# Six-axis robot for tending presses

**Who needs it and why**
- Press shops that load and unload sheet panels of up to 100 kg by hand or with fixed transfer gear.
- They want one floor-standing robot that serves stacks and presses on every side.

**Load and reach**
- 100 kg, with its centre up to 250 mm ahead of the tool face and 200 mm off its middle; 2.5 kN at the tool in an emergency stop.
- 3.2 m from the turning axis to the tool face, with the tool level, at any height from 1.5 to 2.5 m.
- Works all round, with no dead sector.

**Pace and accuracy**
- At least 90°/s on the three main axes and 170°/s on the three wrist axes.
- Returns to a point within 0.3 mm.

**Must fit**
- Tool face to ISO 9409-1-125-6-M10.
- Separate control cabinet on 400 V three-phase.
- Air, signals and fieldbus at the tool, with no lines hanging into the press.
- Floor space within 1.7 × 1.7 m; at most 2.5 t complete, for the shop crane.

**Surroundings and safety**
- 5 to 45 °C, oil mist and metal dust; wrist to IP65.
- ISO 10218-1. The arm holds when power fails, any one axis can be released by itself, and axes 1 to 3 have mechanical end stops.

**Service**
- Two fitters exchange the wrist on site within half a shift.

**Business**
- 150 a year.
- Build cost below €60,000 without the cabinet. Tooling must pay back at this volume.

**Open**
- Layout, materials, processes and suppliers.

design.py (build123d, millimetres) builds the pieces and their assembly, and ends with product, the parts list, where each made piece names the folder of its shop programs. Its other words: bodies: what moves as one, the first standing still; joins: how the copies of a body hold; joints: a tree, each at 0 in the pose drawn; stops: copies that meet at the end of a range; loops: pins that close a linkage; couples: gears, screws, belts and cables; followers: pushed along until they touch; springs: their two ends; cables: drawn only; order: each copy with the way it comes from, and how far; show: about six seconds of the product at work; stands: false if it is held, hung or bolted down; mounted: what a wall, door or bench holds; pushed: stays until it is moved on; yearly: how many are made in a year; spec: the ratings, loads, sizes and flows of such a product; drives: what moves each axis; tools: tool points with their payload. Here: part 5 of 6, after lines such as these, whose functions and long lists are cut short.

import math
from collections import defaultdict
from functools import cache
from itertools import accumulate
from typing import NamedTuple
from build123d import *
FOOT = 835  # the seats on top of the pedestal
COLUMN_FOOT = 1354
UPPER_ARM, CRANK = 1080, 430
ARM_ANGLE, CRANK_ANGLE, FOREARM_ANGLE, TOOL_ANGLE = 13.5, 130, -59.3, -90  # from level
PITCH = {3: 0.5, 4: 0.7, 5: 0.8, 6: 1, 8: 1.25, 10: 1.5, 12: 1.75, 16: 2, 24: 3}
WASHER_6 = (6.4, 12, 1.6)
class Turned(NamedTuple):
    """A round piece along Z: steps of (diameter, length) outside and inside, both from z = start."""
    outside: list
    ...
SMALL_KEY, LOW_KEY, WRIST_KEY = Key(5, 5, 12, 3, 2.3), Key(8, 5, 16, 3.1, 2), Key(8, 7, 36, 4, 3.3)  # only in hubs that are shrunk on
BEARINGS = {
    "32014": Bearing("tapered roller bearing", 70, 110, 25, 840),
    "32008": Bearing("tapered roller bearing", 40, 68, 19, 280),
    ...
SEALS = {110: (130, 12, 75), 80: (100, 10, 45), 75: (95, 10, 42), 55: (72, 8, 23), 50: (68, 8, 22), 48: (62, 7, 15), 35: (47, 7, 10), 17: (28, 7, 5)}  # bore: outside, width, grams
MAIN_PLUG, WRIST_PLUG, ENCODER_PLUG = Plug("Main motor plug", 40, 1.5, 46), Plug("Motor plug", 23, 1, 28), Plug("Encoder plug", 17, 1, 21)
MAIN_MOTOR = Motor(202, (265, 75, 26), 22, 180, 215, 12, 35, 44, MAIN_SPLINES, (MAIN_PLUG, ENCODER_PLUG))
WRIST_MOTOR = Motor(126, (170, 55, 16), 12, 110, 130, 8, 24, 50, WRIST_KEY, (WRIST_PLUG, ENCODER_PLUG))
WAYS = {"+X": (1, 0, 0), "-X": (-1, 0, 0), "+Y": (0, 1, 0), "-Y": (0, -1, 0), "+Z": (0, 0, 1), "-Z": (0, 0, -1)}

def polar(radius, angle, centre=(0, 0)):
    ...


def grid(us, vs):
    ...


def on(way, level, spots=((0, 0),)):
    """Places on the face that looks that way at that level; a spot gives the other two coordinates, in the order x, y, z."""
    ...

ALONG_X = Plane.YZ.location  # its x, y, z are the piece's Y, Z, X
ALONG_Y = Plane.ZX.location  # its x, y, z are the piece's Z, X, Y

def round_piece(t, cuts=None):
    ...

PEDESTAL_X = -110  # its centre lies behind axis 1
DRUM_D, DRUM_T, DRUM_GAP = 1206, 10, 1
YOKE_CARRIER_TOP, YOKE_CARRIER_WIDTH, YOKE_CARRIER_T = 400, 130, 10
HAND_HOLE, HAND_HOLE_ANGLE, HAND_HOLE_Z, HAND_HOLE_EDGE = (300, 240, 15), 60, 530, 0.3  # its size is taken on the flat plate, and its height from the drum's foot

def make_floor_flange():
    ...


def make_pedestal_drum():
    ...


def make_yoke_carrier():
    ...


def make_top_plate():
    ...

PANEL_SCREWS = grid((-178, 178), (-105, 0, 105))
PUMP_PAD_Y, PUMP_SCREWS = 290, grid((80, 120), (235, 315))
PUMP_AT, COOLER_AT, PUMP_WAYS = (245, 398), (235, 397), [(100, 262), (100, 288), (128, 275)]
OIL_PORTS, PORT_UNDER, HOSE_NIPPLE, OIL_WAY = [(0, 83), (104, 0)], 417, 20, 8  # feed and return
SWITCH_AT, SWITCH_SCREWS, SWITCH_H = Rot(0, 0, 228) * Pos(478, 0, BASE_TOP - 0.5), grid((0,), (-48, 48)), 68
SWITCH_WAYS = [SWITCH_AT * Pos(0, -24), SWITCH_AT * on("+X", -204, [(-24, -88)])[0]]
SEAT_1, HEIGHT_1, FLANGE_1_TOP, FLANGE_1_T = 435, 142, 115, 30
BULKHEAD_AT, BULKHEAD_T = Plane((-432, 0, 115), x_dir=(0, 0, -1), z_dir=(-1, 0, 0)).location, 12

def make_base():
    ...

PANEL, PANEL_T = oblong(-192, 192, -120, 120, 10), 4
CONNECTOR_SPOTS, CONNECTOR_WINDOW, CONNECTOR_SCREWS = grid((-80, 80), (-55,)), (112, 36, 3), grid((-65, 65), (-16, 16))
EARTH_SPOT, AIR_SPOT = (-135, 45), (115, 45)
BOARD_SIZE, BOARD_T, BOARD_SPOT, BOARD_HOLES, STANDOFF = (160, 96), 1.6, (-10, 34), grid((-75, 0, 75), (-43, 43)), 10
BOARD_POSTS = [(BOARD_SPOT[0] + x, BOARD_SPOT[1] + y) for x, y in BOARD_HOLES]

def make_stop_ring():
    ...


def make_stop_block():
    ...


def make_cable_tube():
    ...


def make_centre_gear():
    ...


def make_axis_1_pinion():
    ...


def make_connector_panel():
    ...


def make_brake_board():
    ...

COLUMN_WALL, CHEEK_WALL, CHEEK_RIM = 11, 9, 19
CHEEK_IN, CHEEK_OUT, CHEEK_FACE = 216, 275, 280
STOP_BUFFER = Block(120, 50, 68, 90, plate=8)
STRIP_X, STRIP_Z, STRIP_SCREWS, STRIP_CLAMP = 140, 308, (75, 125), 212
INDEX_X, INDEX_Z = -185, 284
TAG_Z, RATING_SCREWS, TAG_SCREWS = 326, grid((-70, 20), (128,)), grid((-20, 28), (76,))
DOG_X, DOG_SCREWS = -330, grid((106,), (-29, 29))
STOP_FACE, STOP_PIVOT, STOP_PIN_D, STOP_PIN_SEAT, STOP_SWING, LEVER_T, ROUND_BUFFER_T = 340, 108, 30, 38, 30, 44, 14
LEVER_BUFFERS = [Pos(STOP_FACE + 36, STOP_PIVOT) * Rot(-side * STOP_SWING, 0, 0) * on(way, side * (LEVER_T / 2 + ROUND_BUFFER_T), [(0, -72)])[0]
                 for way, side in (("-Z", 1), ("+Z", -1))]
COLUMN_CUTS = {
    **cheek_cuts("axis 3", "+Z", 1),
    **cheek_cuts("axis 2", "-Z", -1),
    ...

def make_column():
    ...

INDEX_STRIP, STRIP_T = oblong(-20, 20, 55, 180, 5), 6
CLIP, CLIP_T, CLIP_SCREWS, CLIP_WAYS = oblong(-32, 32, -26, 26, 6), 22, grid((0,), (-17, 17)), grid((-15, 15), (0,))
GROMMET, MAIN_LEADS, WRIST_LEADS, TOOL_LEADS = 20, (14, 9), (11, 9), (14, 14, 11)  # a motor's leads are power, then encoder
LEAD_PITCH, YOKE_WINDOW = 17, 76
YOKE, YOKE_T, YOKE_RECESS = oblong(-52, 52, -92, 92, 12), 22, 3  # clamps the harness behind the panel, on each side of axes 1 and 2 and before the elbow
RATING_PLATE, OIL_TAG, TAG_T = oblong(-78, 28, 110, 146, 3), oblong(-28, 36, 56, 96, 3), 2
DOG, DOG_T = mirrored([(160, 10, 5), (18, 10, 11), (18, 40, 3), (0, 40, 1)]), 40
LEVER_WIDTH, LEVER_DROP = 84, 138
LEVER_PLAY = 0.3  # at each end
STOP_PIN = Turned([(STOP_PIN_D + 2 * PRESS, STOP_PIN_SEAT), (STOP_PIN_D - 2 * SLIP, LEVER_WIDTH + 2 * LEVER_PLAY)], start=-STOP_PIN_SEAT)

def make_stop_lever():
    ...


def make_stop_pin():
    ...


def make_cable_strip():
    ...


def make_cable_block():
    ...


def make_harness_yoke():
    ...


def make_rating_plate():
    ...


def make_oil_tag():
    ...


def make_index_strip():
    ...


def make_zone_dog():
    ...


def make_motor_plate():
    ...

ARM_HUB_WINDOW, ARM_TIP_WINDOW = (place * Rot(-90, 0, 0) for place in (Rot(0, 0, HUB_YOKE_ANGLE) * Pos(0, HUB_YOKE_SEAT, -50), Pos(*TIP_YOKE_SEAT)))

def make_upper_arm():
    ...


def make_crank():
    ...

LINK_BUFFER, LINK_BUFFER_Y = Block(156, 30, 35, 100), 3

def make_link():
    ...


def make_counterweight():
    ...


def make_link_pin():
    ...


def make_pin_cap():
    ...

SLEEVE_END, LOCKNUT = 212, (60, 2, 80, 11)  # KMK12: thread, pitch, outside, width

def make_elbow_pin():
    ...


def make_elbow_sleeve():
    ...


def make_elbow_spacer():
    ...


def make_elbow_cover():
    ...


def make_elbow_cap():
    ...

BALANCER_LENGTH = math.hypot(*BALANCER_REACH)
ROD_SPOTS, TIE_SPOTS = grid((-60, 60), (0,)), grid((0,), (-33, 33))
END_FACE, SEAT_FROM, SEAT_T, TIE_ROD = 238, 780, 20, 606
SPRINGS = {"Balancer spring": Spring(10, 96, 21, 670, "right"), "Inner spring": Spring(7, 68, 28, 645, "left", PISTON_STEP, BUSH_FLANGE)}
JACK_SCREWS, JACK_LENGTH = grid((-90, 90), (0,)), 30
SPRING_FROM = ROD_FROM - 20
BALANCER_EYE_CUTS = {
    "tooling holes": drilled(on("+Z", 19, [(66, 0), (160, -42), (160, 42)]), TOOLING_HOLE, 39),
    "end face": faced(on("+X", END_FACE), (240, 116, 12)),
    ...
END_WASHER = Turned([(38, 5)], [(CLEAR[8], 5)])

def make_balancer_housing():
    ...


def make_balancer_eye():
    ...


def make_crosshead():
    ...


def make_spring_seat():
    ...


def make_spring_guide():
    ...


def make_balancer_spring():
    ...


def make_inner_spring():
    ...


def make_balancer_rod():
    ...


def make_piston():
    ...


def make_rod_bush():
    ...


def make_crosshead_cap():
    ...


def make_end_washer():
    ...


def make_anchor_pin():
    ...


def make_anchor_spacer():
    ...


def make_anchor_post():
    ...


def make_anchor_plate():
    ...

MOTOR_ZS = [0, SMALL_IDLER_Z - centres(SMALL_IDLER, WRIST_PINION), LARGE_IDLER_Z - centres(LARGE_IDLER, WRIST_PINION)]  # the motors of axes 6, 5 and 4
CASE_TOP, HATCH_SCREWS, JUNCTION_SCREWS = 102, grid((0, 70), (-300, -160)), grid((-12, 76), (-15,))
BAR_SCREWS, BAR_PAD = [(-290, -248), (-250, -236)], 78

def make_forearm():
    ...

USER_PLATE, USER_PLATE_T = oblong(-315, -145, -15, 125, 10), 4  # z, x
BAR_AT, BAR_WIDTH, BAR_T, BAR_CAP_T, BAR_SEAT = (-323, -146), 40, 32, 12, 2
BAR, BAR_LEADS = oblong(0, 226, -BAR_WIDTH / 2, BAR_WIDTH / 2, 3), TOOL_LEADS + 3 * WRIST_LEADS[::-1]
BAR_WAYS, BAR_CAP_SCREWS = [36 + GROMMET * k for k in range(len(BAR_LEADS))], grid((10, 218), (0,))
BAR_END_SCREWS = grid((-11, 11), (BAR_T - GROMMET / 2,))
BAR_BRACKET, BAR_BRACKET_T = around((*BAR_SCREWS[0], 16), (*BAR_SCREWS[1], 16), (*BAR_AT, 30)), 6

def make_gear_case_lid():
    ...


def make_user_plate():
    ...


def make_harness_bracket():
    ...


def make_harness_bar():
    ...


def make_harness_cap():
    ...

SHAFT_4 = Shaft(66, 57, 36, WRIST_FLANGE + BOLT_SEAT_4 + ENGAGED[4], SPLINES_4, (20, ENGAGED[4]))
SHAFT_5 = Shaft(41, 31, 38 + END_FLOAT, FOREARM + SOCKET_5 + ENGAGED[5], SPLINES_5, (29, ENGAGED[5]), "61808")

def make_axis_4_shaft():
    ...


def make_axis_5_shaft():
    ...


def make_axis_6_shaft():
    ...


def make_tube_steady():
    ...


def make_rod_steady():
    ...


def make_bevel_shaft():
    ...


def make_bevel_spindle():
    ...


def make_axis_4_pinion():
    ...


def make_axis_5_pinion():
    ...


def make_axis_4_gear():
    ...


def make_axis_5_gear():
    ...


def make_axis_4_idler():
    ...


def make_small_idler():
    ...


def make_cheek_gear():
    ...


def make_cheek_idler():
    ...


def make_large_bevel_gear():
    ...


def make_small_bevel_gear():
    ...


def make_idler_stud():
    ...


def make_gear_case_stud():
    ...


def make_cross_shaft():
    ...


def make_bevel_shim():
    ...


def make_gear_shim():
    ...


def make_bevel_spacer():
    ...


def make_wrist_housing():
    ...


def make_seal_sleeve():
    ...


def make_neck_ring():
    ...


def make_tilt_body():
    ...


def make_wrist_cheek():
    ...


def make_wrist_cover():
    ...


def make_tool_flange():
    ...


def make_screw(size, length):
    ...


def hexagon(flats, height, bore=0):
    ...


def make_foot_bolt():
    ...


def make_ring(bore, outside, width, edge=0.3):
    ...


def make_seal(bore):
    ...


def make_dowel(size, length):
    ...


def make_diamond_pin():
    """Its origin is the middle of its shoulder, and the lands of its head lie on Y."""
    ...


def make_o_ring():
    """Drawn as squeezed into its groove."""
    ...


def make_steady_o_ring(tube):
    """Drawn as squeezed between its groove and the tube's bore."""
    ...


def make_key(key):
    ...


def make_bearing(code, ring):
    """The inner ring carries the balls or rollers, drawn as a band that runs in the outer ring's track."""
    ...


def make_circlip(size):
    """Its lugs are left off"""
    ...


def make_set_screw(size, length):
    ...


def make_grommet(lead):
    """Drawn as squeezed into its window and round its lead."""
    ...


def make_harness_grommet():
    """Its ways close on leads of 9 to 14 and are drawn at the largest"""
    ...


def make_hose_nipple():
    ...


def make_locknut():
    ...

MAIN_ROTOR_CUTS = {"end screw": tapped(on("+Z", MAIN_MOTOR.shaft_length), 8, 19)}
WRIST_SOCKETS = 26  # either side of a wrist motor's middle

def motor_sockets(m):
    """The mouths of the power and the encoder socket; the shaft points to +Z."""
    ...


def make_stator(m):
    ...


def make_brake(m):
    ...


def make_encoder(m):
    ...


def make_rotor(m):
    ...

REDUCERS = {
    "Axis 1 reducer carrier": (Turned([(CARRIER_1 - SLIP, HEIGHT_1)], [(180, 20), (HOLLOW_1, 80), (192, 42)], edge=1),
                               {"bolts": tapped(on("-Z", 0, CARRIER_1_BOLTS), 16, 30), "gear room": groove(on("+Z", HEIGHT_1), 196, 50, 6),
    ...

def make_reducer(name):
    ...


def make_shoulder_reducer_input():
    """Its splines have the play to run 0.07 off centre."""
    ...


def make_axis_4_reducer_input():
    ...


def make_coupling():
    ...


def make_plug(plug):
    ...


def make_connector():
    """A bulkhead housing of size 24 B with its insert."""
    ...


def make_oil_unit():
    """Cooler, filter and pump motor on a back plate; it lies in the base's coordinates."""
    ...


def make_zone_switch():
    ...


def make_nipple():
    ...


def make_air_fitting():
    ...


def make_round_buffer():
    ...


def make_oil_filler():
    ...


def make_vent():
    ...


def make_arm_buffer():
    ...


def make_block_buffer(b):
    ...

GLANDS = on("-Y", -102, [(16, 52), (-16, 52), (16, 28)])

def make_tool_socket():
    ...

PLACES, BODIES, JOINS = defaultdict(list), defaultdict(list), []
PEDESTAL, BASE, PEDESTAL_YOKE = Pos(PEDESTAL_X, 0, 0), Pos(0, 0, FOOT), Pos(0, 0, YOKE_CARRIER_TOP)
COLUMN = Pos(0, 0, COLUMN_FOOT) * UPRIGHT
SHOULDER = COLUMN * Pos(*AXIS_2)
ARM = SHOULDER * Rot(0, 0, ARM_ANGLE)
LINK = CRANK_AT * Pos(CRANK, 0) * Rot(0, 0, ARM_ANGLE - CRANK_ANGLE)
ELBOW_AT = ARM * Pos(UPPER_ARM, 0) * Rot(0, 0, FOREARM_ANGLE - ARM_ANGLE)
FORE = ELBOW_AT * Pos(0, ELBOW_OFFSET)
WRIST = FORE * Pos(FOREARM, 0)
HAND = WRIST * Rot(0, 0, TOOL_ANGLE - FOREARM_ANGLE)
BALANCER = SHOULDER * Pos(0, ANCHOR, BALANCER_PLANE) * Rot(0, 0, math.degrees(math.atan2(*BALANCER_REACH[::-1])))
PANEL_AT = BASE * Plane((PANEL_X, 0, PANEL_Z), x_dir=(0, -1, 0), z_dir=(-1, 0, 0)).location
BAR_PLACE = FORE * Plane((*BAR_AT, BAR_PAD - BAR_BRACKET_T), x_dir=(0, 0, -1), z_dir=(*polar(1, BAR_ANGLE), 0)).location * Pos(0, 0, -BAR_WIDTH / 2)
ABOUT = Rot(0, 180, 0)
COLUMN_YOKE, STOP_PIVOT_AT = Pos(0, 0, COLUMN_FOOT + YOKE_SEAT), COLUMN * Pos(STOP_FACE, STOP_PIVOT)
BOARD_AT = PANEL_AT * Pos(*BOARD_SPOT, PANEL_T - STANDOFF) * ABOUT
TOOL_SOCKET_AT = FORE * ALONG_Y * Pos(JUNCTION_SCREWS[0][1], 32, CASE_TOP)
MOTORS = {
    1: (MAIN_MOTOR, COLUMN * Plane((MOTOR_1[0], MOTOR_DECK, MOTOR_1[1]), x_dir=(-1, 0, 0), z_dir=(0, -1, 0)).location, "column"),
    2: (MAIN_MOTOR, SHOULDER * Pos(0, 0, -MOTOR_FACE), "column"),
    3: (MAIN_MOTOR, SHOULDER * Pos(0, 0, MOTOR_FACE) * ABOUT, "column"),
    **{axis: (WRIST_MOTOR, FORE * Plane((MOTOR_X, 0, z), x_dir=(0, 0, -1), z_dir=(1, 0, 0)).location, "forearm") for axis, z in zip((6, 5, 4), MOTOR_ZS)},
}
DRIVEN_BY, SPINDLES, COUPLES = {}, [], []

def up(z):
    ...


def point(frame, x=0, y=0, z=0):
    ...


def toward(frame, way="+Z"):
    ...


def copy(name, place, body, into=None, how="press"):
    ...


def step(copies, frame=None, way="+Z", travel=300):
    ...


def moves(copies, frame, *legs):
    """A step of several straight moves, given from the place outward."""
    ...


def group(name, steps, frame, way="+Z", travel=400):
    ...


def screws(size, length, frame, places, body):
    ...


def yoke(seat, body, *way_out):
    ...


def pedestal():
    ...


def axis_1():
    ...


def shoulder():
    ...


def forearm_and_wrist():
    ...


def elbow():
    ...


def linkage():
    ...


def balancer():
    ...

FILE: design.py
def fittings():
    steps = []

    def fit(name, frame, body, size, length, seats):
        steps.extend([step(copy(name, frame, body), frame * seats[0], travel=100), screws(size, length, frame, seats, body)])

    fit("Zone switch", BASE * SWITCH_AT, "base", 6, 80, on("+Z", SWITCH_H, SWITCH_SCREWS))
    fit("Oil unit", BASE, "base", 8, 25, on("+Y", PUMP_PAD_Y + 10, PUMP_SCREWS))
    for side in (Pos(STRIP_X, 0, STRIP_Z), Pos(STRIP_X, 0, -STRIP_Z) * ABOUT):
        fit("Cable strip", COLUMN * side, "column", 6, 12, on("+Z", STRIP_T, grid((0,), STRIP_SCREWS)))
        block = COLUMN * side * Pos(0, STRIP_CLAMP, STRIP_T)
        holder = copy("Cable block", block, "column")
        steps += [step(holder, block, travel=100),
                  step([copy("Washer M6", block * Pos(*s, CLIP_T), "column") for s in CLIP_SCREWS], block, travel=20),
                  screws(6, 30, block, on("+Z", CLIP_T + WASHER_6[2], CLIP_SCREWS), "column"),
                  step([copy(f"Grommet {d}", block * Pos(*s), "column", holder) for d, s in zip(MAIN_LEADS, CLIP_WAYS)], block, travel=40)]
    steps += [*yoke(BASE * BULKHEAD_AT, "base", (-50, 0, 0), (0, 0, 200)), *yoke(COLUMN_YOKE, "column"), step(copy("Oil filler", COLUMN * COLUMN_CUTS["oil filler"].places[0], "column"), BASE, travel=80)]
    fit("Index strip", COLUMN * Pos(INDEX_X, 0, INDEX_Z), "column", 6, 12, on("+Z", STRIP_T, grid((0,), STRIP_SCREWS)))
    fit("Rating plate", COLUMN * up(TAG_Z), "column", 4, 8, on("+Z", TAG_T, RATING_SCREWS))
    fit("Oil tag", COLUMN * up(TAG_Z), "column", 4, 8, on("+Z", TAG_T, TAG_SCREWS))
    fit("Zone dog", COLUMN * Plane((DOG_X, DOG_SCREWS[0][0] - DOG_T / 2, 0), x_dir=(-1, 0, 0), z_dir=(0, 1, 0)).location, "column", 8, 35,
        on("+X", 18, [(z, DOG_T / 2) for _, z in DOG_SCREWS]))
    pivot = STOP_PIVOT_AT * ALONG_X
    steps += [*(moves(copy("Round buffer", COLUMN * p, "column"), COLUMN * p, (0, 0, 15), (500, 0, 0)) for p in LEVER_BUFFERS),
              step(copy("Stop pin", pivot, "column", "Column-1"), pivot), step(copy("Stop lever", STOP_PIVOT_AT * Pos(LEVER_PLAY, 0, -LEVER_T / 2), "stop lever"), pivot),
              step(copy("End washer", pivot * up(STOP_PIN.end), "column"), pivot), screws(8, 20, pivot, on("+Z", STOP_PIN.end + END_WASHER.end), "column")]
    top = FORE * ALONG_Y * up(CASE_TOP)
    fit("User plate", top, "forearm", 6, 16, on("+Z", USER_PLATE_T, [s[::-1] for s in HATCH_SCREWS]))
    fit("Tool socket", TOOL_SOCKET_AT, "forearm", 6, 16, on("+Z", 5, grid((0,), (-44, 44))))
    bracket = FORE * up(BAR_PAD - BAR_BRACKET_T)
    bar_at = BAR_PLACE * on("+Y", GROMMET / 2 - BAR_T, [(0, BAR_WIDTH / 2)])[0]
    bar = copy("Harness bar", bar_at, "forearm")
    steps += group("harness bar", [
        step(copy("Harness bracket", bracket, "forearm")), step(bar, FORE, "-Z"), screws(8, 20, bar_at, on("-X", -BAR_BRACKET_T, BAR_END_SCREWS), "forearm"),
        *(step(copy(f"Grommet {d}", BAR_PLACE * Pos(x, 0, (BAR_WIDTH - CLIP_T) / 2), "forearm"), bar_at, travel=40) for d, x in zip(BAR_LEADS, BAR_WAYS)),
        step(copy("Harness cap", bar_at * up(BAR_T), "forearm"), bar_at, travel=40), screws(6, 20, bar_at, on("+Z", BAR_T + BAR_CAP_T, BAR_CAP_SCREWS), "forearm")], FORE, "-Z")
    steps.append(screws(8, 20, bracket, on("-Z", 0, BAR_SCREWS), "forearm"))
    return steps


def connector_panel():
    panel = copy("Connector panel", PANEL_AT, "base")
    steps = [step(panel), step([copy("Standoff", PANEL_AT * Pos(*s, PANEL_T) * ABOUT, "base", panel) for s in BOARD_POSTS], PANEL_AT),
             step(copy("Brake board", BOARD_AT, "base"), BOARD_AT), screws(3, 6, BOARD_AT, on("+Z", BOARD_T, BOARD_HOLES), "base"),
             step(copy("Earth lug", PANEL_AT * Pos(*EARTH_SPOT) * ABOUT, "base"), BOARD_AT), screws(6, 12, PANEL_AT, on("-Z", -1.5, [EARTH_SPOT]), "base"),
             step(copy("Nut M6", PANEL_AT * Pos(*EARTH_SPOT, PANEL_T), "base"), PANEL_AT)]
    steps += [step(copy("Air fitting", PANEL_AT * Pos(*AIR_SPOT, PANEL_T), "base"), PANEL_AT), step(copy("Air fitting nut", PANEL_AT * Pos(*AIR_SPOT) * ABOUT, "base"), BOARD_AT)]
    for spot in CONNECTOR_SPOTS:
        place = PANEL_AT * Pos(*spot, PANEL_T)
        steps += [step(copy("Base connector", place, "base"), PANEL_AT), screws(4, 8, place, on("+Z", 4, CONNECTOR_SCREWS), "base")]
    return [*group("connector panel", steps, PANEL_AT), screws(6, 12, PANEL_AT, on("+Z", PANEL_T, PANEL_SCREWS), "base")]


def whole_robot():
    """The pedestal's yoke is screwed on before the base covers it; its grommet is pushed in round the leads, through the hand hole."""
    stand = pedestal()
    robot = [*axis_1(), *shoulder(), *group("forearm", forearm_and_wrist(), ARM, "+X"), *elbow(), *linkage(), *balancer(), *fittings()]
    *holder, grommet = yoke(PEDESTAL_YOKE, "base", (*polar(DRUM_D / 2 + 200, HAND_HOLE_ANGLE, (PEDESTAL_X, 0)), 0))
    return [*stand, *holder, *robot, grommet, *connector_panel()]


ORDER = whole_robot()


# ================================================================ harness
POWER_INLET, SIGNAL_INLET = (PANEL_AT * Pos(*spot, PANEL_T - 25) * ABOUT for spot in CONNECTOR_SPOTS)
TERMINALS = [(-60 + 24 * k, -39) for k in range(6)] + [(-45, 39), (35, 39)]  # on the board: six brakes, the supply, the release and check signals
LOOP_R, LOOP_TOP = 140, 795  # the harness drops from the base into the pedestal, and turns up on axis 1
BOW_Z, BOW_SPREAD, TUBE_MOUTH = 830, 3, FOOT + SEAT_1 - 30  # above the pedestal's yoke its leads bow apart, and close up again under the cable tube


def via(body, frame, at=(0, 0, 0), way="+Z"):
    heading = Vector(WAYS.get(way, way)).normalized()
    return [body, point(frame, *at), toward(frame, tuple(heading))]


def lead(d, *through):
    return {"d": d, "finish": "black rubber", "through": list(through)}


def plug_end(axis, k):
    m, place, body = MOTORS[axis]
    return via(body, place * motor_sockets(m)[k], (0, 0, 28), "-Z")


def inlet(axis, k):
    """Where a motor's power lead (k = 0) or encoder lead leaves its connector."""
    return via("base", SIGNAL_INLET, (13 * axis - 58, -8, 0)) if k else via("base", POWER_INLET, (LEAD_PITCH * (axis - 3.5), -8, 0))


def clamped(body, seat, spot, way):
    """Through a yoke's grommet, away from its seat (+Z) or toward it (-Z)."""
    return [via(body, seat, (*spot, z), way) for z in sorted((YOKE_RECESS, YOKE_T), reverse=way == "-Z")]


def yoke_way(column, row):
    return LEAD_PITCH * (column - 1.5), LEAD_PITCH * (row - 1.5)


def riser(column, row):
    """From the yoke in the base down to the one in the pedestal, and up the cable tube, in one of four by four places.

    Axis 1 twists the 1,065 mm between the yokes of pedestal and column. There the leads are greased and not tied, and their bow gives the length that the twist takes up.
    """
    x, z = yoke_way(column, row)
    return [*clamped("base", BASE * BULKHEAD_AT, (x, z), "-Z"), *(via("base", up(level), (-2 * LOOP_R - x, -z, 0), "-Z") for level in (LOOP_TOP, YOKE_CARRIER_TOP)),
            via("base", PEDESTAL_YOKE, (-LOOP_R, -z, -LOOP_R - x), "+X"), *clamped("base", PEDESTAL_YOKE, (x, -z), "+Z"),
            via("base", up(BOW_Z), (BOW_SPREAD * x, -BOW_SPREAD * z, 0)), via("column", up(TUBE_MOUTH), (x, -z, 0)), *clamped("column", COLUMN_YOKE, (x, -z), "+Z")]


def main_lead(axis, k):
    if axis == 1:
        way = [*riser(3, 3 - k), via("column", COLUMN, (45, 225 + 20 * k, 110), (0.3, 0, 1)), via("column", COLUMN, (105 + 15 * k, 200 + 10 * k, 170 + 15 * k), (1, -0.4, 0))]
    else:
        side, x = 1 if axis == 3 else -1, STRIP_X + CLIP_WAYS[k if axis == 3 else 1 - k][0]
        way = [*(riser(1 + k, 3) if axis == 3 else riser(3, 1 - k)), via("column", COLUMN, (22, 260 - 20 * k, side * 115), (0.3, 0, side)),
               via("column", COLUMN, (x / 2 + 12, 244 - 20 * k, side * 165), (1, -0.45, side * 0.2)),
               *(via("column", COLUMN, (x, STRIP_CLAMP, side * z), (0, 0, side)) for z in (CHEEK_IN + CHEEK_WALL, STRIP_Z + STRIP_T + CLIP_T)),
               via("column", COLUMN, (x + 45, STRIP_CLAMP + 55, side * 402), (1, 1, 0)), via("column", COLUMN, (x + 215, 428, side * 380), (1, 0.75, -0.1))]
    return lead(MAIN_LEADS[k], inlet(axis, k), *way, plug_end(axis, k))


def arm_run(n):
    """One of nine leads, three by three: in a bow past motor 1 and the back stop to the upper arm's hub, through the arm, and in a loop over the elbow to the harness bar.

    They are clamped at both ends of the arm and touch no cast edge. The loop is 570 mm long, so that it still lies in a wide bow when the folded elbow draws it out.
    """
    v, z = LEAD_PITCH * (1 - n % 3), LEAD_PITCH * (1 - n // 3)
    spot, band = yoke_way(2 - n % 3, 1 + n // 3), BAR_PAD - BAR_BRACKET_T - BAR_WAYS[n]
    return [*riser(n % 3, 2 - n // 3), via("column", COLUMN, (-5 - v, 290 + v / 2, z - 85), (0.2, 0.75, -1)), via("column", COLUMN, (115 - 0.8 * v, 440 + 0.6 * v, z - 181), (1, 1.4, 0)),
            via("column", COLUMN, (209 - v, 566 + 0.3 * v, z - 121), (0.3, 1, 0.55)), via("column", COLUMN, (205 - v, 698, z - 137), (0.1, 1, -0.2)),
            via("upper arm", ARM * ARM_HUB_WINDOW, (spot[0] - 22, spot[1] + 45, 76 + v / 2), (0.6, -1, -0.3)),
            *clamped("upper arm", ARM * ARM_HUB_WINDOW, spot, "-Z"), via("upper arm", ARM, (150, v - 50, z - 40), "+X"), via("upper arm", ARM, (900, v, z - 8), "+X"),
            *clamped("upper arm", ARM * ARM_TIP_WINDOW, (-LEAD_PITCH - spot[0], spot[1]), "+Z"),
            via("upper arm", ARM, (920, 206 - 0.5 * v, (z + band) / 2), "-X"), via("upper arm", ARM, (835, 272, band), "+Y"), via("upper arm", ARM, (960, 302, band), (1, -0.45, 0)),
            *(via("forearm", BAR_PLACE, (BAR_WAYS[n], 0, t)) for t in (0, BAR_WIDTH))]


def wrist_lead(axis, k):
    z = MOTOR_ZS[6 - axis] + WRIST_SOCKETS * (2 * k - 1)
    n = 4 + 2 * (6 - axis) - k
    arch = via("forearm", FORE, (-362, -104, (z + BAR_PAD - BAR_BRACKET_T - BAR_WAYS[n]) / 2), (0, 1, 0.9 * (axis - 6)))
    return lead(WRIST_LEADS[k], inlet(axis, k), *arm_run(n), arch, via("forearm", FORE, (-328, -74, z), (1, -0.1, 0)), plug_end(axis, k))


def tool_lead(n, start):
    gland = TOOL_SOCKET_AT * GLANDS[n]
    return lead(TOOL_LEADS[n], start, *arm_run(n), via("forearm", FORE, (-462 + 12 * n, -15, 22 - 20 * n), "+Y"),
                via("forearm", FORE, (-310, 152 - 12 * n, 5 - 12 * n), (1, 0.25, 0)), via("forearm", gland, way="-Z"))


def terminal(k, way="-Z"):
    return via("base", BOARD_AT, (*TERMINALS[k], BOARD_T), way)


CABLES = [
    *(main_lead(axis, k) for axis in (1, 2, 3) for k in (0, 1)),
    *(wrist_lead(axis, k) for axis in (4, 5, 6) for k in (0, 1)),
    tool_lead(0, via("base", PANEL_AT, (*AIR_SPOT, PANEL_T - 20), "-Z")), tool_lead(1, inlet(7, 1)), tool_lead(2, inlet(8, 1)),  # air, tool signals, fieldbus
    *(lead(5, via("base", POWER_INLET, (12 * k - 42, 9, 0)), via("base", PANEL_AT, (-6 - 13 * k, -8, -85), "+Y"), terminal(k)) for k in range(7)),  # brake pairs and their supply
    lead(5, via("base", POWER_INLET, (46, 9, 0)), via("base", PANEL_AT, (-130, -4, -70), "+Y"), via("base", PANEL_AT * Pos(*EARTH_SPOT), (0, -7, -1.5))),  # earth
    lead(8, via("base", SIGNAL_INLET, (-36, 9, 0)), via("base", PANEL_AT, (10, 20, -110), (-0.6, 1, 0)), terminal(7)),  # release and check signals
    lead(6, via("base", POWER_INLET, (-51, 9, 0)), via("base", BASE, (-440, 140, 215), (1, 0, 0.4)), via("base", BASE, (-100, 110, 235), "+X"),
         *(via("base", BASE, (PUMP_WAYS[0][0], y, PUMP_WAYS[0][1]), "+Y") for y in (210, PUMP_PAD_Y))),  # oil unit
    *(lead(10, *(via("base", BASE, (x, y, z), "-Y") for y in (PUMP_PAD_Y, 200)), via("base", BASE, (*port, PORT_UNDER - HOSE_NIPPLE)))
      for (x, z), port in zip(PUMP_WAYS[1:], OIL_PORTS)),  # oil hoses
    lead(5, via("base", BASE * SWITCH_WAYS[0], way="-Z"), via("base", BASE * SWITCH_WAYS[0], (0, 0, -20), "-Z"), *(via("base", BASE * SWITCH_WAYS[1], (0, 0, z), "-Z") for z in (5, -25)),
         via("base", BASE, (-150, -110, 280), (-0.3, 0, -1)), *clamped("base", BASE * BULKHEAD_AT, yoke_way(0, 3), "+Z"), via("base", SIGNAL_INLET, (0, 9, 0), "-Z")),  # zone switch
]


# ================================================================ parts list
# The foundry brings the A356 castings to T6 before they are machined.
IRON, CAST_ALU, BAR_ALU, SHEET_ALU = "ductile iron", "aluminium A356", "aluminium 6061-T6", "aluminium 5052-H32"
PLATE, SHEET, C45, ACETAL = "structural steel S355", "mild steel S235", "steel C45", "acetal (POM)"
GEAR_STEEL, PIN_STEEL, SHAFT_STEEL = "case-hardening steel 16MnCr5", "alloy steel 42CrMo4", "hardened shaft steel"
SILVER, BLACK = "#d2d3d5 paint", "#1c1c1e paint"
MADE = {
    "Floor flange": (PLATE, BLACK),
    "Pedestal drum": (PLATE, BLACK),
    "Top plate": (PLATE, BLACK),
    "Base": (IRON, SILVER),
    "Stop ring": (PLATE, SILVER),
    "Stop block": (PLATE, "zinc steel"),
    "Stop lever": (C45, SILVER),
    "Stop pin": (PIN_STEEL, "steel"),
    "Cable tube": (C45, "steel"),
    "Centre gear": (GEAR_STEEL, "steel"),
    "Axis 1 pinion": (GEAR_STEEL, "steel"),
    "Connector panel": (SHEET, "zinc steel"),
    "Brake board": ("FR4", "green"),
    "Column": (IRON, SILVER),
    "Cable strip": (SHEET, SILVER),
    "Index strip": (SHEET, SILVER),
    "Cable block": (ACETAL, "black plastic"),
    "Rating plate": (SHEET_ALU, "aluminium"),
    "Oil tag": (SHEET_ALU, BLACK),
    "Zone dog": (BAR_ALU, BLACK),
    "Motor plate": (CAST_ALU, SILVER),
    "Upper arm": (IRON, SILVER),
    "Crank": (IRON, SILVER),
    "Link": (IRON, SILVER),
    "Counterweight": ("cast iron", SILVER),
    "Link pin": (PIN_STEEL, "steel"),
    "Pin cap": (C45, "zinc steel"),
    "Elbow pin": (PIN_STEEL, "steel"),
    "Elbow sleeve": (C45, "steel"),
    "Elbow spacer": (C45, "steel"),
    "Elbow cover": (BAR_ALU, SILVER),
    "Elbow cap": (BAR_ALU, SILVER),
    "Balancer housing": ("aluminium 6063-T6", SILVER),
    "Balancer eye": (IRON, SILVER),
    "Crosshead": (IRON, SILVER),
    "Spring seat": (PLATE, "blackened steel"),
    "Balancer spring": ("spring steel", "blackened steel"),
    "Inner spring": ("spring steel", "blackened steel"),
    "Balancer rod": (SHAFT_STEEL, "chrome"),
    "Piston": (C45, "blackened steel"),
    "Spring guide": (ACETAL, "black plastic"),
    "Rod bush": ("phosphor bronze", "bronze"),
    "Crosshead cap": (BAR_ALU, "aluminium"),
    "End washer": (C45, "zinc steel"),
    "Anchor pin": (PIN_STEEL, "steel"),
    "Anchor spacer": (C45, "zinc steel"),
    "Anchor post": (C45, "zinc steel"),
    "Anchor plate": (PLATE, SILVER),
    "Forearm": (CAST_ALU, SILVER),
    "Gear case lid": (BAR_ALU, SILVER),
    "User plate": (SHEET, SILVER),
    "Harness bracket": (PLATE, SILVER),
    "Harness cap": (BAR_ALU, "aluminium"),
    "Harness bar": (BAR_ALU, "aluminium"),
    "Axis 4 shaft": (PIN_STEEL, "steel"),
    "Axis 5 shaft": (PIN_STEEL, "steel"),
    "Axis 6 shaft": (PIN_STEEL, "steel"),
    "Axis 4 pinion": (GEAR_STEEL, "steel"),
    "Axis 5 pinion": (GEAR_STEEL, "steel"),
    "Axis 4 gear": (GEAR_STEEL, "steel"),
    "Axis 5 gear": (GEAR_STEEL, "steel"),
    "Axis 4 idler": (GEAR_STEEL, "steel"),
    "Small idler": (GEAR_STEEL, "steel"),
    "Cheek gear": (GEAR_STEEL, "steel"),
    "Cheek idler": (GEAR_STEEL, "steel"),
    "Large bevel gear": (GEAR_STEEL, "steel"),
    "Small bevel gear": (GEAR_STEEL, "steel"),
    "Idler stud": (PIN_STEEL, "steel"),
    "Gear case stud": (PIN_STEEL, "steel"),
    "Cross shaft": (PIN_STEEL, "steel"),
    "Bevel shim": (C45, "steel"),
    "Bevel spacer": (C45, "steel"),
    "Gear shim": (C45, "steel"),
    "Wrist housing": (IRON, SILVER),
    "Tilt body": (IRON, SILVER),
    "Wrist cheek": (CAST_ALU, SILVER),
    "Wrist cover": (CAST_ALU, SILVER),
    "Tool flange": (C45, "blackened steel"),
    "Harness yoke": (BAR_ALU, "aluminium"),
    "Bevel shaft": (PIN_STEEL, "steel"),
    "Bevel spindle": (PIN_STEEL, "steel"),
    "Neck ring": (C45, "steel"),
    "Tube steady": (C45, "steel"),
    "Rod steady": (C45, "steel"),
    "Seal sleeve": (C45, "steel"),
    "Yoke carrier": (PLATE, BLACK),
}
MAIN_SERVO = "AC servo motor 400 V 9.4 kW, 40 N m rated to 2000 rpm and 30 at 3000, 100 peak, 3300 rpm at most, with shaft seal, splined shaft DIN 5480 W32 x 2 x 14, 24 V brake, absolute encoder and thermal protector"
WRIST_SERVO = "AC servo motor 400 V 3 kW, 9.5 N m rated, 28 peak, 4500 rpm at most, with shaft seal, 24 V brake, absolute encoder and thermal protector"
AXIS_1_REDUCER = "hollow cycloidal reducer size 400C, 37:1, 4000 N m, with main bearings and seal"
SHOULDER_REDUCER = "cycloidal reducer size 550, 160:1, 5400 N m, with main bearings, seal and a splined input in its own bearings"
AXIS_4_REDUCER = "hollow cycloidal reducer size 200H, 40:1, 890 N m, with main bearings, seals and a splined input"
AXIS_5_REDUCER = "cycloidal reducer size 110, 40:1, 1080 N m, with main bearings and seal"
AXIS_6_REDUCER = "cycloidal reducer size 170, 75:1, 500 N m, with main bearings and seal"


def thread(d, pitch, start, end, male=False):
    return {"male": male, "d": d, "pitch": pitch, "from": start, "to": end}


def tapped_holes(cuts):
    return {"threads": [thread(c.size, PITCH[c.size], point(p), point(p, z=-c.thread)) for c in cuts.values() if c.kind == "tap" for p in c.places]}


def bought(name, grams, finish="steel", cuts=None, material=C45):
    return {"bought": name, "grams": grams, "finish": finish, "material": material} | (tapped_holes(cuts) if cuts else {})


def socket_threads(m):
    return {"threads": [thread(plug.thread, plug.pitch, point(s), point(s, z=-12), True) for s, plug in zip(motor_sockets(m), m.plugs)]}


def bought_plug(plug, kind, grams):
    return bought(f"keyed circular plug M{plug.thread}, {kind}", grams, "nickel") | {"threads": [thread(plug.thread, plug.pitch, (0, 0, -10), (0, 0, 0))]}


PLANNED = {"Balancer eye": tapped_holes(BALANCER_EYE_CUTS)}
CHEEK_SCREWS = ("Screw M8x45", "Screw M10x50")
BOUGHT = {
    "Axis 1 reducer case": bought(AXIS_1_REDUCER, 40000, SILVER),
    "Axis 1 reducer carrier": bought(AXIS_1_REDUCER, 68000, "steel", REDUCERS["Axis 1 reducer carrier"][1]),
    "Axis 1 reducer input": bought(AXIS_1_REDUCER, 4500, "steel", REDUCERS["Axis 1 reducer input"][1]),
    "Shoulder reducer case": bought(SHOULDER_REDUCER, 18000, "blackened steel"),
    "Shoulder reducer carrier": bought(SHOULDER_REDUCER, 39000, "blackened steel"),
    "Shoulder reducer input": bought(SHOULDER_REDUCER, 1400, "blackened steel"),
    "Axis 4 reducer case": bought(AXIS_4_REDUCER, 7200, SILVER, REDUCERS["Axis 4 reducer case"][1]),
    "Axis 4 reducer carrier": bought(AXIS_4_REDUCER, 6500, "steel"),
    "Axis 4 reducer input": bought(AXIS_4_REDUCER, 450, "steel"),
    "Axis 5 reducer case": bought(AXIS_5_REDUCER, 7500, SILVER),
    "Axis 5 reducer carrier": bought(AXIS_5_REDUCER, 11000, "steel", REDUCERS["Axis 5 reducer carrier"][1]),
    "Axis 5 reducer input": bought(AXIS_5_REDUCER, 750, "steel"),
    "Axis 6 reducer case": bought(AXIS_6_REDUCER, 6200, "blackened steel"),
    "Axis 6 reducer carrier": bought(AXIS_6_REDUCER, 5600, "blackened steel", REDUCERS["Axis 6 reducer carrier"][1]),
    "Axis 6 reducer input": bought(AXIS_6_REDUCER, 270, "blackened steel"),
    "Main motor stator": bought(MAIN_SERVO, 21000, BLACK) | socket_threads(MAIN_MOTOR),
    "Main motor brake": bought(MAIN_SERVO, 3800, BLACK),
    "Main motor encoder": bought(MAIN_SERVO, 700, BLACK),
    "Main motor rotor": bought(MAIN_SERVO, 7500, "steel") | tapped_holes(MAIN_ROTOR_CUTS),
    "Wrist motor stator": bought(WRIST_SERVO, 6600, BLACK) | socket_threads(WRIST_MOTOR),
    "Wrist motor brake": bought(WRIST_SERVO, 1200, BLACK),
    "Wrist motor encoder": bought(WRIST_SERVO, 300, BLACK),
    "Wrist motor rotor": bought(WRIST_SERVO, 2200, "steel"),
    **{f"Seal {bore}x{outside}": bought(f"radial shaft seal {bore} x {outside} x {width}", grams, "black rubber", material="rubber FKM") for bore, (outside, width, grams) in SEALS.items()},
    **{f"Key {k.width}x{k.height}x{k.length}": bought(f"parallel key DIN 6885 {k.width} x {k.height} x {k.length}", grams)
       for k, grams in ((SMALL_KEY, 2), (LOW_KEY, 5), (WRIST_KEY, 15))},
    "Bolt M24x70": {"bought": "ISO4017 M24x70"},
    "Dowel 16x40": {"bought": "ISO2338 16x40"},
    "Dowel 8x24": {"bought": "ISO2338 8x24"},
    "Diamond pin": bought("shouldered diamond locating pin 8 x 19, hardened, shank 6 n6, head 7.95 over its lands", 4.7),
    "Washer M6": {"bought": "ISO7089 M6"},
    "Nut M16": {"bought": "ISO4032 M16"},
    "Tie rod": {"bought": f"ROD M16x{TIE_ROD}"},
    "Standoff": {"bought": "STANDOFF M3x10"},
    "Plate O-ring": bought("O-ring 338 x 3", 14, "black rubber", material="rubber FKM"),
    "Locknut": bought("locknut KMK12 M60 x 2, with its own locking insert", 170, "blackened steel") | {"threads": [thread(*LOCKNUT[:2], (0, 0, 0), (0, 0, LOCKNUT[3]))]},
    "Coupling": bought("sleeve coupling, 24 with keyway to 19 splines of module 0.8", 520),
    "Main motor plug": bought_plug(MAIN_PLUG, "power and brake insert, 630 V 70 A", 260),
    "Motor plug": bought_plug(WRIST_PLUG, "power and brake insert, 630 V 30 A", 90),
    "Encoder plug": bought_plug(ENCODER_PLUG, "12-pole signal insert, 60 V 3 A", 45),
    "Base connector": bought("heavy-duty modular connector 24 B, keyed, 690 V 70 A", 420, "aluminium", material="aluminium A380"),
    "Earth lug": bought("ring terminal M6 for 6 mm2", 1.6, "copper", material="copper"),
    "Oil unit": bought("closed gear oil circulating unit with cooler, filter and pump, 24 V 40 W", 11000, SILVER, material="aluminium A380"),
    "Oil filler": bought("oil filler plug M16 with breather and dipstick", 90, "zinc steel") | {"threads": [thread(16, PITCH[16], (0, 0, 0), (0, 0, -12), True)]},
    "Round buffer": bought("polyurethane buffer 52 x 14 on a steel plate with M8 stud", 70, "black plastic") | {"threads": [thread(8, PITCH[8], (0, 0, 0), (0, 0, -12), True)]},
    "Arm buffer": bought("polyurethane buffer block 230 x 66 x 40, 90 Shore A, on a steel plate", 1600, "black plastic"),
    "Link buffer": bought("polyurethane buffer strip 156 x 30 x 35, 95 Shore A, on a steel plate", 340, "black plastic"),
    "Stop buffer": bought("polyurethane buffer block 120 x 50 x 60, 95 Shore A, on an 8 mm steel plate", 770, "black plastic"),
    "Zone switch": bought("two-channel ultrasonic zone switch, range 20 to 150 mm, 24 V 0.2 A", 520, SILVER, material="aluminium A380"),
    "Grease nipple": bought("grease nipple DIN 71412 M8", 7, "zinc steel") | {"threads": [thread(8, PITCH[8], (0, 0, 0), (0, 0, -6), True)]},
    "Air fitting": bought("bulkhead air fitting M16 x 1.5 for 14 mm hose, 10 bar", 45, "nickel") | {"threads": [thread(16, 1.5, (0, 0, 0), (0, 0, -20), True)]},
    "Tool socket": bought("surface-mount socket 6 B for tool signals, fieldbus and air, 24 V 10 A", 420, BLACK, material="aluminium A380"),
    "Circlip 15": bought("circlip DIN 471 15 x 1", 0.7, "blackened steel", material="spring steel") | {"flexible": True},
    "Circlip 17": bought("circlip DIN 471 17 x 1", 0.8, "blackened steel", material="spring steel") | {"flexible": True},
    "Circlip 35": bought("circlip DIN 472 35 x 1.5", 3.5, "blackened steel", material="spring steel") | {"flexible": True},
    "Circlip 40": bought("circlip DIN 471 40 x 1.75", 6, "blackened steel", material="spring steel") | {"flexible": True},
    "Circlip 62": bought("circlip DIN 472 62 x 2", 11, "blackened steel", material="spring steel") | {"flexible": True},
    "Circlip 72": bought("circlip DIN 472 72 x 2.5", 18, "blackened steel", material="spring steel") | {"flexible": True},
    "Grommet 9": bought("slit cable grommet 20 x 20 with strain relief, for a 9 mm lead", 8, "black rubber", material="TPE"),
    "Grommet 11": bought("slit cable grommet 20 x 20 with strain relief, for a 11 mm lead", 8, "black rubber", material="TPE"),
    "Grommet 14": bought("slit cable grommet 20 x 20 with strain relief, for a 14 mm lead", 8, "black rubber", material="TPE"),
    "Harness grommet": bought("slit multi-way cable grommet 76 x 76 with strain relief, 16 ways", 65, "black rubber", material="TPE"),
    "Grease plug": {"bought": "ISO4026 M10x10"},
    "Port plug": {"bought": "ISO4026 M16x16"},
    "Jack screw": {"bought": f"ISO4026 M12x{JACK_LENGTH}"},
    "Set screw M8x10": {"bought": "ISO4026 M8x10"},
    "Nut M6": {"bought": "ISO4032 M6"},
    "Air fitting nut": bought("bulkhead nut M16 x 1.5", 10, "nickel") | {"threads": [thread(16, 1.5, (0, 0, 0), (0, 0, 6))]},
    "Hose nipple": bought("hose nipple M8 for a 10 mm push-on oil hose", 12, "brass", material="brass C360") | {"threads": [thread(8, PITCH[8], (0, 0, 0), (0, 0, -10), True)]},
    "Tube steady O-ring": bought("O-ring 54 x 1.5, 90 Shore A", 0.4, "black rubber", material="rubber NBR"),
    "Rod steady O-ring": bought("O-ring 28 x 1.5, 90 Shore A", 0.2, "black rubber", material="rubber NBR"),
    "Vent": bought("gearbox vent M10 with an oil-tight membrane, IP67", 25, "black plastic") | {"threads": [thread(10, PITCH[10], (0, 0, 0), (0, 0, -8), True)]},
    **{f"Bearing {code} {ring}": bought(f"{b.kind} {code}, {b.bore} x {b.outside} x {b.width}", share * b.grams, material="bearing steel 100Cr6")
       for code, b in BEARINGS.items() for ring, share in (("inner", 0.45), ("outer", 0.55))},
    **{name: {"bought": name.replace("Screw", "ISO4762"), "finish": "blackened steel" if name in CHEEK_SCREWS else "zinc steel"} for name in PLACES if name.startswith("Screw")},
}


def placed(name, piece):
    return [place * piece for place in PLACES[name]]


def hinge(name, carrier, body, frame, way="-Z", **more):
    return {"name": name, "type": "hinge", "on": carrier, "moves": body, "at": point(frame), "axis": toward(frame, way), **more}


def drive(axis, rated, peak, speed, **more):
    return {"joint": f"axis {axis}", "by": DRIVEN_BY[axis], "rated": rated, "peak": peak, "speed": speed, "brake": True, **more}


if __name__ == "__main__":
    assembly = Compound(children=[
        *placed("Floor flange", make_floor_flange()),  # Floor flange
        *placed("Pedestal drum", make_pedestal_drum()),  # Pedestal drum
        *placed("Yoke carrier", make_yoke_carrier()),  # Yoke carrier
        *placed("Top plate", make_top_plate()),  # Top plate
        *placed("Base", make_base()),  # Base
        *placed("Stop ring", make_stop_ring()),  # Stop ring
        *placed("Stop block", make_stop_block()),  # Stop block
        *placed("Stop lever", make_stop_lever()),  # Stop lever
        *placed("Stop pin", make_stop_pin()),  # Stop pin
        *placed("Cable tube", make_cable_tube()),  # Cable tube
        *placed("Centre gear", make_centre_gear()),  # Centre gear
        *placed("Axis 1 pinion", make_axis_1_pinion()),  # Axis 1 pinion
        *placed("Connector panel", make_connector_panel()),  # Connector panel
        *placed("Brake board", make_brake_board()),  # Brake board
        *placed("Column", make_column()),  # Column
        *placed("Cable strip", make_cable_strip()),  # Cable strip
        *placed("Index strip", make_index_strip()),  # Index strip
        *placed("Cable block", make_cable_block()),  # Cable block
        *placed("Rating plate", make_rating_plate()),  # Rating plate
        *placed("Oil tag", make_oil_tag()),  # Oil tag
        *placed("Zone dog", make_zone_dog()),  # Zone dog
        *placed("Motor plate", make_motor_plate()),  # Motor plate
        *placed("Upper arm", make_upper_arm()),  # Upper arm
        *placed("Crank", make_crank()),  # Crank
        *placed("Link", make_link()),  # Link
        *placed("Counterweight", make_counterweight()),  # Counterweight
        *placed("Link pin", make_link_pin()),  # Link pin
        *placed("Pin cap", make_pin_cap()),  # Pin cap
        *placed("Elbow pin", make_elbow_pin()),  # Elbow pin
        *placed("Elbow sleeve", make_elbow_sleeve()),  # Elbow sleeve
        *placed("Elbow spacer", make_elbow_spacer()),  # Elbow spacer
        *placed("Elbow cover", make_elbow_cover()),  # Elbow cover
        *placed("Elbow cap", make_elbow_cap()),  # Elbow cap
        *placed("Balancer housing", make_balancer_housing()),  # Balancer housing
        *placed("Balancer eye", make_balancer_eye()),  # Balancer eye
        *placed("Crosshead", make_crosshead()),  # Crosshead
        *placed("Spring seat", make_spring_seat()),  # Spring seat

        *placed("Balancer spring", make_balancer_spring()),  # Balancer spring
        *placed("Inner spring", make_inner_spring()),  # Inner spring
        *placed("Balancer rod", make_balancer_rod()),  # Balancer rod
        *placed("Piston", make_piston()),  # Piston
        *placed("Spring guide", make_spring_guide()),  # Spring guide
        *placed("Rod bush", make_rod_bush()),  # Rod bush
        *placed("Crosshead cap", make_crosshead_cap()),  # Crosshead cap
        *placed("End washer", make_end_washer()),  # End washer
        *placed("Anchor pin", make_anchor_pin()),  # Anchor pin
        *placed("Anchor spacer", make_anchor_spacer()),  # Anchor spacer
        *placed("Anchor post", make_anchor_post()),  # Anchor post
        *placed("Anchor plate", make_anchor_plate()),  # Anchor plate
        *placed("Forearm", make_forearm()),  # Forearm
        *placed("Gear case lid", make_gear_case_lid()),  # Gear case lid
        *placed("User plate", make_user_plate()),  # User plate
        *placed("Harness bracket", make_harness_bracket()),  # Harness bracket
        *placed("Harness cap", make_harness_cap()),  # Harness cap
        *placed("Harness bar", make_harness_bar()),  # Harness bar
        *placed("Axis 4 shaft", make_axis_4_shaft()),  # Axis 4 shaft
        *placed("Axis 5 shaft", make_axis_5_shaft()),  # Axis 5 shaft
        *placed("Axis 6 shaft", make_axis_6_shaft()),  # Axis 6 shaft
        *placed("Axis 4 pinion", make_axis_4_pinion()),  # Axis 4 pinion
        *placed("Axis 5 pinion", make_axis_5_pinion()),  # Axis 5 pinion
        *placed("Axis 4 gear", make_axis_4_gear()),  # Axis 4 gear
        *placed("Axis 5 gear", make_axis_5_gear()),  # Axis 5 gear
        *placed("Axis 4 idler", make_axis_4_idler()),  # Axis 4 idler
        *placed("Small idler", make_small_idler()),  # Small idler
        *placed("Cheek gear", make_cheek_gear()),  # Cheek gear
        *placed("Cheek idler", make_cheek_idler()),  # Cheek idler
        *placed("Large bevel gear", make_large_bevel_gear()),  # Large bevel gear
        *placed("Small bevel gear", make_small_bevel_gear()),  # Small bevel gear
        *placed("Idler stud", make_idler_stud()),  # Idler stud
        *placed("Gear case stud", make_gear_case_stud()),  # Gear case stud
        *placed("Cross shaft", make_cross_shaft()),  # Cross shaft
        *placed("Bevel shim", make_bevel_shim()),  # Bevel shim
        *placed("Bevel spacer", make_bevel_spacer()),  # Bevel spacer
        *placed("Gear shim", make_gear_shim()),  # Gear shim
        *placed("Wrist housing", make_wrist_housing()),  # Wrist housing
        *placed("Tilt body", make_tilt_body()),  # Tilt body
        *placed("Wrist cheek", make_wrist_cheek()),  # Wrist cheek
        *placed("Wrist cover", make_wrist_cover()),  # Wrist cover
        *placed("Tool flange", make_tool_flange()),  # Tool flange
        *placed("Harness yoke", make_harness_yoke()),  # Harness yoke
        *placed("Bevel shaft", make_bevel_shaft()),  # Bevel shaft
        *placed("Bevel spindle", make_bevel_spindle()),  # Bevel spindle
        *placed("Neck ring", make_neck_ring()),  # Neck ring
        *placed("Seal sleeve", make_seal_sleeve()),  # Seal sleeve
        *placed("Tube steady", make_tube_steady()),  # Tube steady
        *placed("Rod steady", make_rod_steady()),  # Rod steady
        *placed("Axis 1 reducer case", make_reducer("Axis 1 reducer case")),  # Axis 1 reducer case
        *placed("Axis 1 reducer carrier", make_reducer("Axis 1 reducer carrier")),  # Axis 1 reducer carrier
        *placed("Axis 1 reducer input", make_reducer("Axis 1 reducer input")),  # Axis 1 reducer input
        *placed("Shoulder reducer case", make_reducer("Shoulder reducer case")),  # Shoulder reducer case
        *placed("Shoulder reducer carrier", make_reducer("Shoulder reducer carrier")),  # Shoulder reducer carrier
        *placed("Shoulder reducer input", make_shoulder_reducer_input()),  # Shoulder reducer input
        *placed("Axis 4 reducer case", make_reducer("Axis 4 reducer case")),  # Axis 4 reducer case
        *placed("Axis 4 reducer carrier", make_reducer("Axis 4 reducer carrier")),  # Axis 4 reducer carrier
        *placed("Axis 4 reducer input", make_axis_4_reducer_input()),  # Axis 4 reducer input
        *placed("Axis 5 reducer case", make_reducer("Axis 5 reducer case")),  # Axis 5 reducer case
        *placed("Axis 5 reducer carrier", make_reducer("Axis 5 reducer carrier")),  # Axis 5 reducer carrier
        *placed("Axis 5 reducer input", make_reducer("Axis 5 reducer input")),  # Axis 5 reducer input
        *placed("Axis 6 reducer case", make_reducer("Axis 6 reducer case")),  # Axis 6 reducer case
        *placed("Axis 6 reducer carrier", make_reducer("Axis 6 reducer carrier")),  # Axis 6 reducer carrier
        *placed("Axis 6 reducer input", make_reducer("Axis 6 reducer input")),  # Axis 6 reducer input
        *placed("Main motor stator", make_stator(MAIN_MOTOR)),  # Main motor stator
        *placed("Main motor brake", make_brake(MAIN_MOTOR)),  # Main motor brake
        *placed("Main motor encoder", make_encoder(MAIN_MOTOR)),  # Main motor encoder
        *placed("Main motor rotor", make_rotor(MAIN_MOTOR)),  # Main motor rotor
        *placed("Wrist motor stator", make_stator(WRIST_MOTOR)),  # Wrist motor stator
        *placed("Wrist motor brake", make_brake(WRIST_MOTOR)),  # Wrist motor brake
        *placed("Wrist motor encoder", make_encoder(WRIST_MOTOR)),  # Wrist motor encoder
        *placed("Wrist motor rotor", make_rotor(WRIST_MOTOR)),  # Wrist motor rotor
        *placed("Bearing 32014 inner", make_bearing("32014", "inner")),  # Bearing 32014 inner
        *placed("Bearing 32014 outer", make_bearing("32014", "outer")),  # Bearing 32014 outer
        *placed("Bearing 32008 inner", make_bearing("32008", "inner")),  # Bearing 32008 inner
        *placed("Bearing 32008 outer", make_bearing("32008", "outer")),  # Bearing 32008 outer
        *placed("Bearing 22206 inner", make_bearing("22206", "inner")),  # Bearing 22206 inner
        *placed("Bearing 22206 outer", make_bearing("22206", "outer")),  # Bearing 22206 outer
        *placed("Bearing 61910 inner", make_bearing("61910", "inner")),  # Bearing 61910 inner
        *placed("Bearing 61910 outer", make_bearing("61910", "outer")),  # Bearing 61910 outer
        *placed("Bearing 6006 inner", make_bearing("6006", "inner")),  # Bearing 6006 inner
        *placed("Bearing 6006 outer", make_bearing("6006", "outer")),  # Bearing 6006 outer
        *placed("Bearing 6024 inner", make_bearing("6024", "inner")),  # Bearing 6024 inner
        *placed("Bearing 6024 outer", make_bearing("6024", "outer")),  # Bearing 6024 outer
        *placed("Bearing 61816 inner", make_bearing("61816", "inner")),  # Bearing 61816 inner
        *placed("Bearing 61816 outer", make_bearing("61816", "outer")),  # Bearing 61816 outer
        *placed("Bearing 61810 inner", make_bearing("61810", "inner")),  # Bearing 61810 inner
        *placed("Bearing 61810 outer", make_bearing("61810", "outer")),  # Bearing 61810 outer
        *placed("Bearing 61808 inner", make_bearing("61808", "inner")),  # Bearing 61808 inner
        *placed("Bearing 61808 outer", make_bearing("61808", "outer")),  # Bearing 61808 outer
        *placed("Bearing 61805 inner", make_bearing("61805", "inner")),  # Bearing 61805 inner
        *placed("Bearing 61805 outer", make_bearing("61805", "outer")),  # Bearing 61805 outer
        *placed("Bearing 61803 inner", make_bearing("61803", "inner")),  # Bearing 61803 inner
        *placed("Bearing 61803 outer", make_bearing("61803", "outer")),  # Bearing 61803 outer
        *placed("Bearing 6202 inner", make_bearing("6202", "inner")),  # Bearing 6202 inner
        *placed("Bearing 6202 outer", make_bearing("6202", "outer")),  # Bearing 6202 outer
        *placed("Bearing 6002 inner", make_bearing("6002", "inner")),  # Bearing 6002 inner
        *placed("Bearing 6002 outer", make_bearing("6002", "outer")),  # Bearing 6002 outer
        *placed("Seal 110x130", make_seal(110)),  # Seal 110x130
        *placed("Seal 80x100", make_seal(80)),  # Seal 80x100
        *placed("Seal 75x95", make_seal(75)),  # Seal 75x95
        *placed("Seal 55x72", make_seal(55)),  # Seal 55x72
        *placed("Seal 50x68", make_seal(50)),  # Seal 50x68
        *placed("Seal 48x62", make_seal(48)),  # Seal 48x62
        *placed("Seal 35x47", make_seal(35)),  # Seal 35x47
        *placed("Seal 17x28", make_seal(17)),  # Seal 17x28
        *placed("Key 5x5x12", make_key(SMALL_KEY)),  # Key 5x5x12
        *placed("Key 8x5x16", make_key(LOW_KEY)),  # Key 8x5x16
        *placed("Key 8x7x36", make_key(WRIST_KEY)),  # Key 8x7x36
        *placed("Bolt M24x70", make_foot_bolt()),  # Bolt M24x70
        *placed("Dowel 16x40", make_dowel(16, 40)),  # Dowel 16x40
        *placed("Dowel 8x24", make_dowel(8, 24)),  # Dowel 8x24
        *placed("Diamond pin", make_diamond_pin()),  # Diamond pin
        *placed("Washer M6", make_ring(*WASHER_6, 0)),  # Washer M6
        *placed("Nut M16", hexagon(24, 14.8, 16)),  # Nut M16
        *placed("Tie rod", round_piece(Turned([(16, TIE_ROD)], start=-TIE_ROD))),  # Tie rod
        *placed("Standoff", make_ring(3, 4.2, STANDOFF, 0)),  # Standoff
        *placed("Plate O-ring", make_o_ring()),  # Plate O-ring
        *placed("Locknut", make_locknut()),  # Locknut
        *placed("Coupling", make_coupling()),  # Coupling
        *placed("Main motor plug", make_plug(MAIN_PLUG)),  # Main motor plug
        *placed("Motor plug", make_plug(WRIST_PLUG)),  # Motor plug
        *placed("Encoder plug", make_plug(ENCODER_PLUG)),  # Encoder plug
        *placed("Base connector", make_connector()),  # Base connector
        *placed("Earth lug", make_ring(6.4, 14, 1.5, 0)),  # Earth lug
        *placed("Oil unit", make_oil_unit()),  # Oil unit
        *placed("Oil filler", make_oil_filler()),  # Oil filler
        *placed("Round buffer", make_round_buffer()),  # Round buffer
        *placed("Arm buffer", make_arm_buffer()),  # Arm buffer
        *placed("Link buffer", make_block_buffer(LINK_BUFFER)),  # Link buffer
        *placed("Stop buffer", make_block_buffer(STOP_BUFFER)),  # Stop buffer
        *placed("Zone switch", make_zone_switch()),  # Zone switch
        *placed("Grease nipple", make_nipple()),  # Grease nipple
        *placed("Air fitting", make_air_fitting()),  # Air fitting
        *placed("Tool socket", make_tool_socket()),  # Tool socket
        *placed("Circlip 15", make_circlip(15)),  # Circlip 15
        *placed("Circlip 17", make_circlip(17)),  # Circlip 17
        *placed("Circlip 35", make_circlip(35)),  # Circlip 35
        *placed("Circlip 40", make_circlip(40)),  # Circlip 40
        *placed("Circlip 62", make_circlip(62)),  # Circlip 62
        *placed("Circlip 72", make_circlip(72)),  # Circlip 72
        *placed("Grommet 9", make_grommet(9)),  # Grommet 9
        *placed("Grommet 11", make_grommet(11)),  # Grommet 11
        *placed("Grommet 14", make_grommet(14)),  # Grommet 14
        *placed("Harness grommet", make_harness_grommet()),  # Harness grommet
        *placed("Grease plug", make_set_screw(10, 10)),  # Grease plug
        *placed("Port plug", make_set_screw(16, 16)),  # Port plug
        *placed("Jack screw", make_set_screw(12, JACK_LENGTH)),  # Jack screw
        *placed("Set screw M8x10", make_set_screw(8, 10)),  # Set screw M8x10
        *placed("Nut M6", hexagon(10, 5.2, 6)),  # Nut M6
        *placed("Air fitting nut", hexagon(22, 6, 16)),  # Air fitting nut
        *placed("Hose nipple", make_hose_nipple()),  # Hose nipple
        *placed("Tube steady O-ring", make_steady_o_ring(SHAFT_4)),  # Tube steady O-ring
        *placed("Rod steady O-ring", make_steady_o_ring(SHAFT_5)),  # Rod steady O-ring
        *placed("Vent", make_vent()),  # Vent
        *placed("Screw M3x6", make_screw(3, 6)),  # Screw M3x6
        *placed("Screw M4x8", make_screw(4, 8)),  # Screw M4x8
        *placed("Screw M6x12", make_screw(6, 12)),  # Screw M6x12
        *placed("Screw M6x16", make_screw(6, 16)),  # Screw M6x16
        *placed("Screw M6x20", make_screw(6, 20)),  # Screw M6x20
        *placed("Screw M6x30", make_screw(6, 30)),  # Screw M6x30
        *placed("Screw M6x80", make_screw(6, 80)),  # Screw M6x80
        *placed("Screw M8x20", make_screw(8, 20)),  # Screw M8x20
        *placed("Screw M8x25", make_screw(8, 25)),  # Screw M8x25
        *placed("Screw M8x30", make_screw(8, 30)),  # Screw M8x30
        *placed("Screw M8x35", make_screw(8, 35)),  # Screw M8x35
        *placed("Screw M8x45", make_screw(8, 45)),  # Screw M8x45
        *placed("Screw M10x30", make_screw(10, 30)),  # Screw M10x30
        *placed("Screw M10x35", make_screw(10, 35)),  # Screw M10x35
        *placed("Screw M10x50", make_screw(10, 50)),  # Screw M10x50
        *placed("Screw M10x65", make_screw(10, 65)),  # Screw M10x65
        *placed("Screw M12x35", make_screw(12, 35)),  # Screw M12x35
        *placed("Screw M12x40", make_screw(12, 40)),  # Screw M12x40
        *placed("Screw M12x45", make_screw(12, 45)),  # Screw M12x45
        *placed("Screw M12x85", make_screw(12, 85)),  # Screw M12x85
        *placed("Screw M12x90", make_screw(12, 90)),  # Screw M12x90
        *placed("Screw M16x50", make_screw(16, 50)),  # Screw M16x50
        *placed("Screw M16x65", make_screw(16, 65)),  # Screw M16x65
        *placed("Screw M16x130", make_screw(16, 130)),  # Screw M16x130
    ])

LEAN, BEND = 90 - ARM_ANGLE, FOREARM_ANGLE - TOOL_ANGLE  # axes 2 and 5 as drawn, from the controller's zero
AXIS_2_RANGE, AXIS_3_RANGE, ELBOW_RANGE = [-55 - LEAN, 95 - LEAN], [-81, 69], [-34, 76]
IN_STEP = {"elbow": AXIS_3_RANGE[0] - AXIS_2_RANGE[0], "axis 5": -72}  # so bent, arm and crank go from end to end together, and the hand passes the pedestal
product = {
    "name": "Six-axis press-tending robot, 100 kg at 3.2 m, on a pedestal",
    "yearly": 150,
    "pieces": {name: {"folder": name.lower().replace(" ", "_"), "material": material, "finish": finish} | PLANNED.get(name, {})
               for name, (material, finish) in MADE.items()} | BOUGHT,
    "bodies": dict(BODIES),
    # Screws, plugs and nuts go in with sealing threadlocker, and the flat joints of the gear rooms have liquid gasket
    "joins": JOINS,
    "joints": [
        hinge("axis 1", "base", "column", up(COLUMN_FOOT), "+Z", range=[-180, 180]),  # the stop lever meets its buffer just beyond
        hinge("stop lever", "column", "stop lever", STOP_PIVOT_AT * Pos(LEVER_WIDTH / 2, 0), "+X", range=[-STOP_SWING, STOP_SWING]),
        # The elbow's angle is axis 3 minus axis 2. The controller holds all three to their ranges at once, so the parallelogram never comes near lying flat.
        # A buffer stands just beyond each end of the elbow and of axis 2.
        hinge("axis 2", "column", "upper arm", SHOULDER, range=AXIS_2_RANGE, after=IN_STEP),
        hinge("axis 3", "column", "crank", SHOULDER, range=AXIS_3_RANGE, after=IN_STEP),
        hinge("elbow", "upper arm", "forearm", ELBOW_AT, range=ELBOW_RANGE, after={"axis 2": -45}),
        hinge("link pin", "crank", "link", LINK),
        hinge("axis 4", "forearm", "wrist", WRIST, "+X", range=[-200, 200]),
        hinge("axis 5", "wrist", "hand", WRIST, range=[-120 - BEND, 120 - BEND]),
        hinge("axis 6", "hand", "flange", HAND, "+X", range=[-200, 200]),
        hinge("balancer pivot", "column", "balancer", BALANCER),
        {"name": "balancer stroke", "type": "slide", "on": "balancer", "moves": "balancer rods", "at": point(BALANCER, SEAT_FROM), "axis": toward(BALANCER, "+X")},
        *SPINDLES,
    ],
    "followers": [{"joint": "stop lever", "between": ["Stop lever-1", "Stop block-1"], "pushed": True}],
    "stops": [{"joint": "stop lever", "at": side * STOP_SWING, "between": ["Stop lever-1", buffer]} for side, buffer in ((-1, "Round buffer-3"), (1, "Round buffer-4"))],
    "loops": [
        {"between": ["link", "forearm"], "at": point(LINK, UPPER_ARM), "axis": toward(LINK)},
        {"between": ["balancer rods", "upper arm"], "at": point(BALANCER, BALANCER_LENGTH), "axis": toward(BALANCER)},
    ],
    "couples": COUPLES,
    "springs": [{"copy": f"{name}-{k + 1}", "from": ["balancer rods", point(BALANCER, SPRING_FROM + s.rear, *spot)], "to": ["balancer", point(BALANCER, SEAT_FROM - s.front, *spot)]}
                for name, s in SPRINGS.items() for k, spot in enumerate(ROD_SPOTS)],
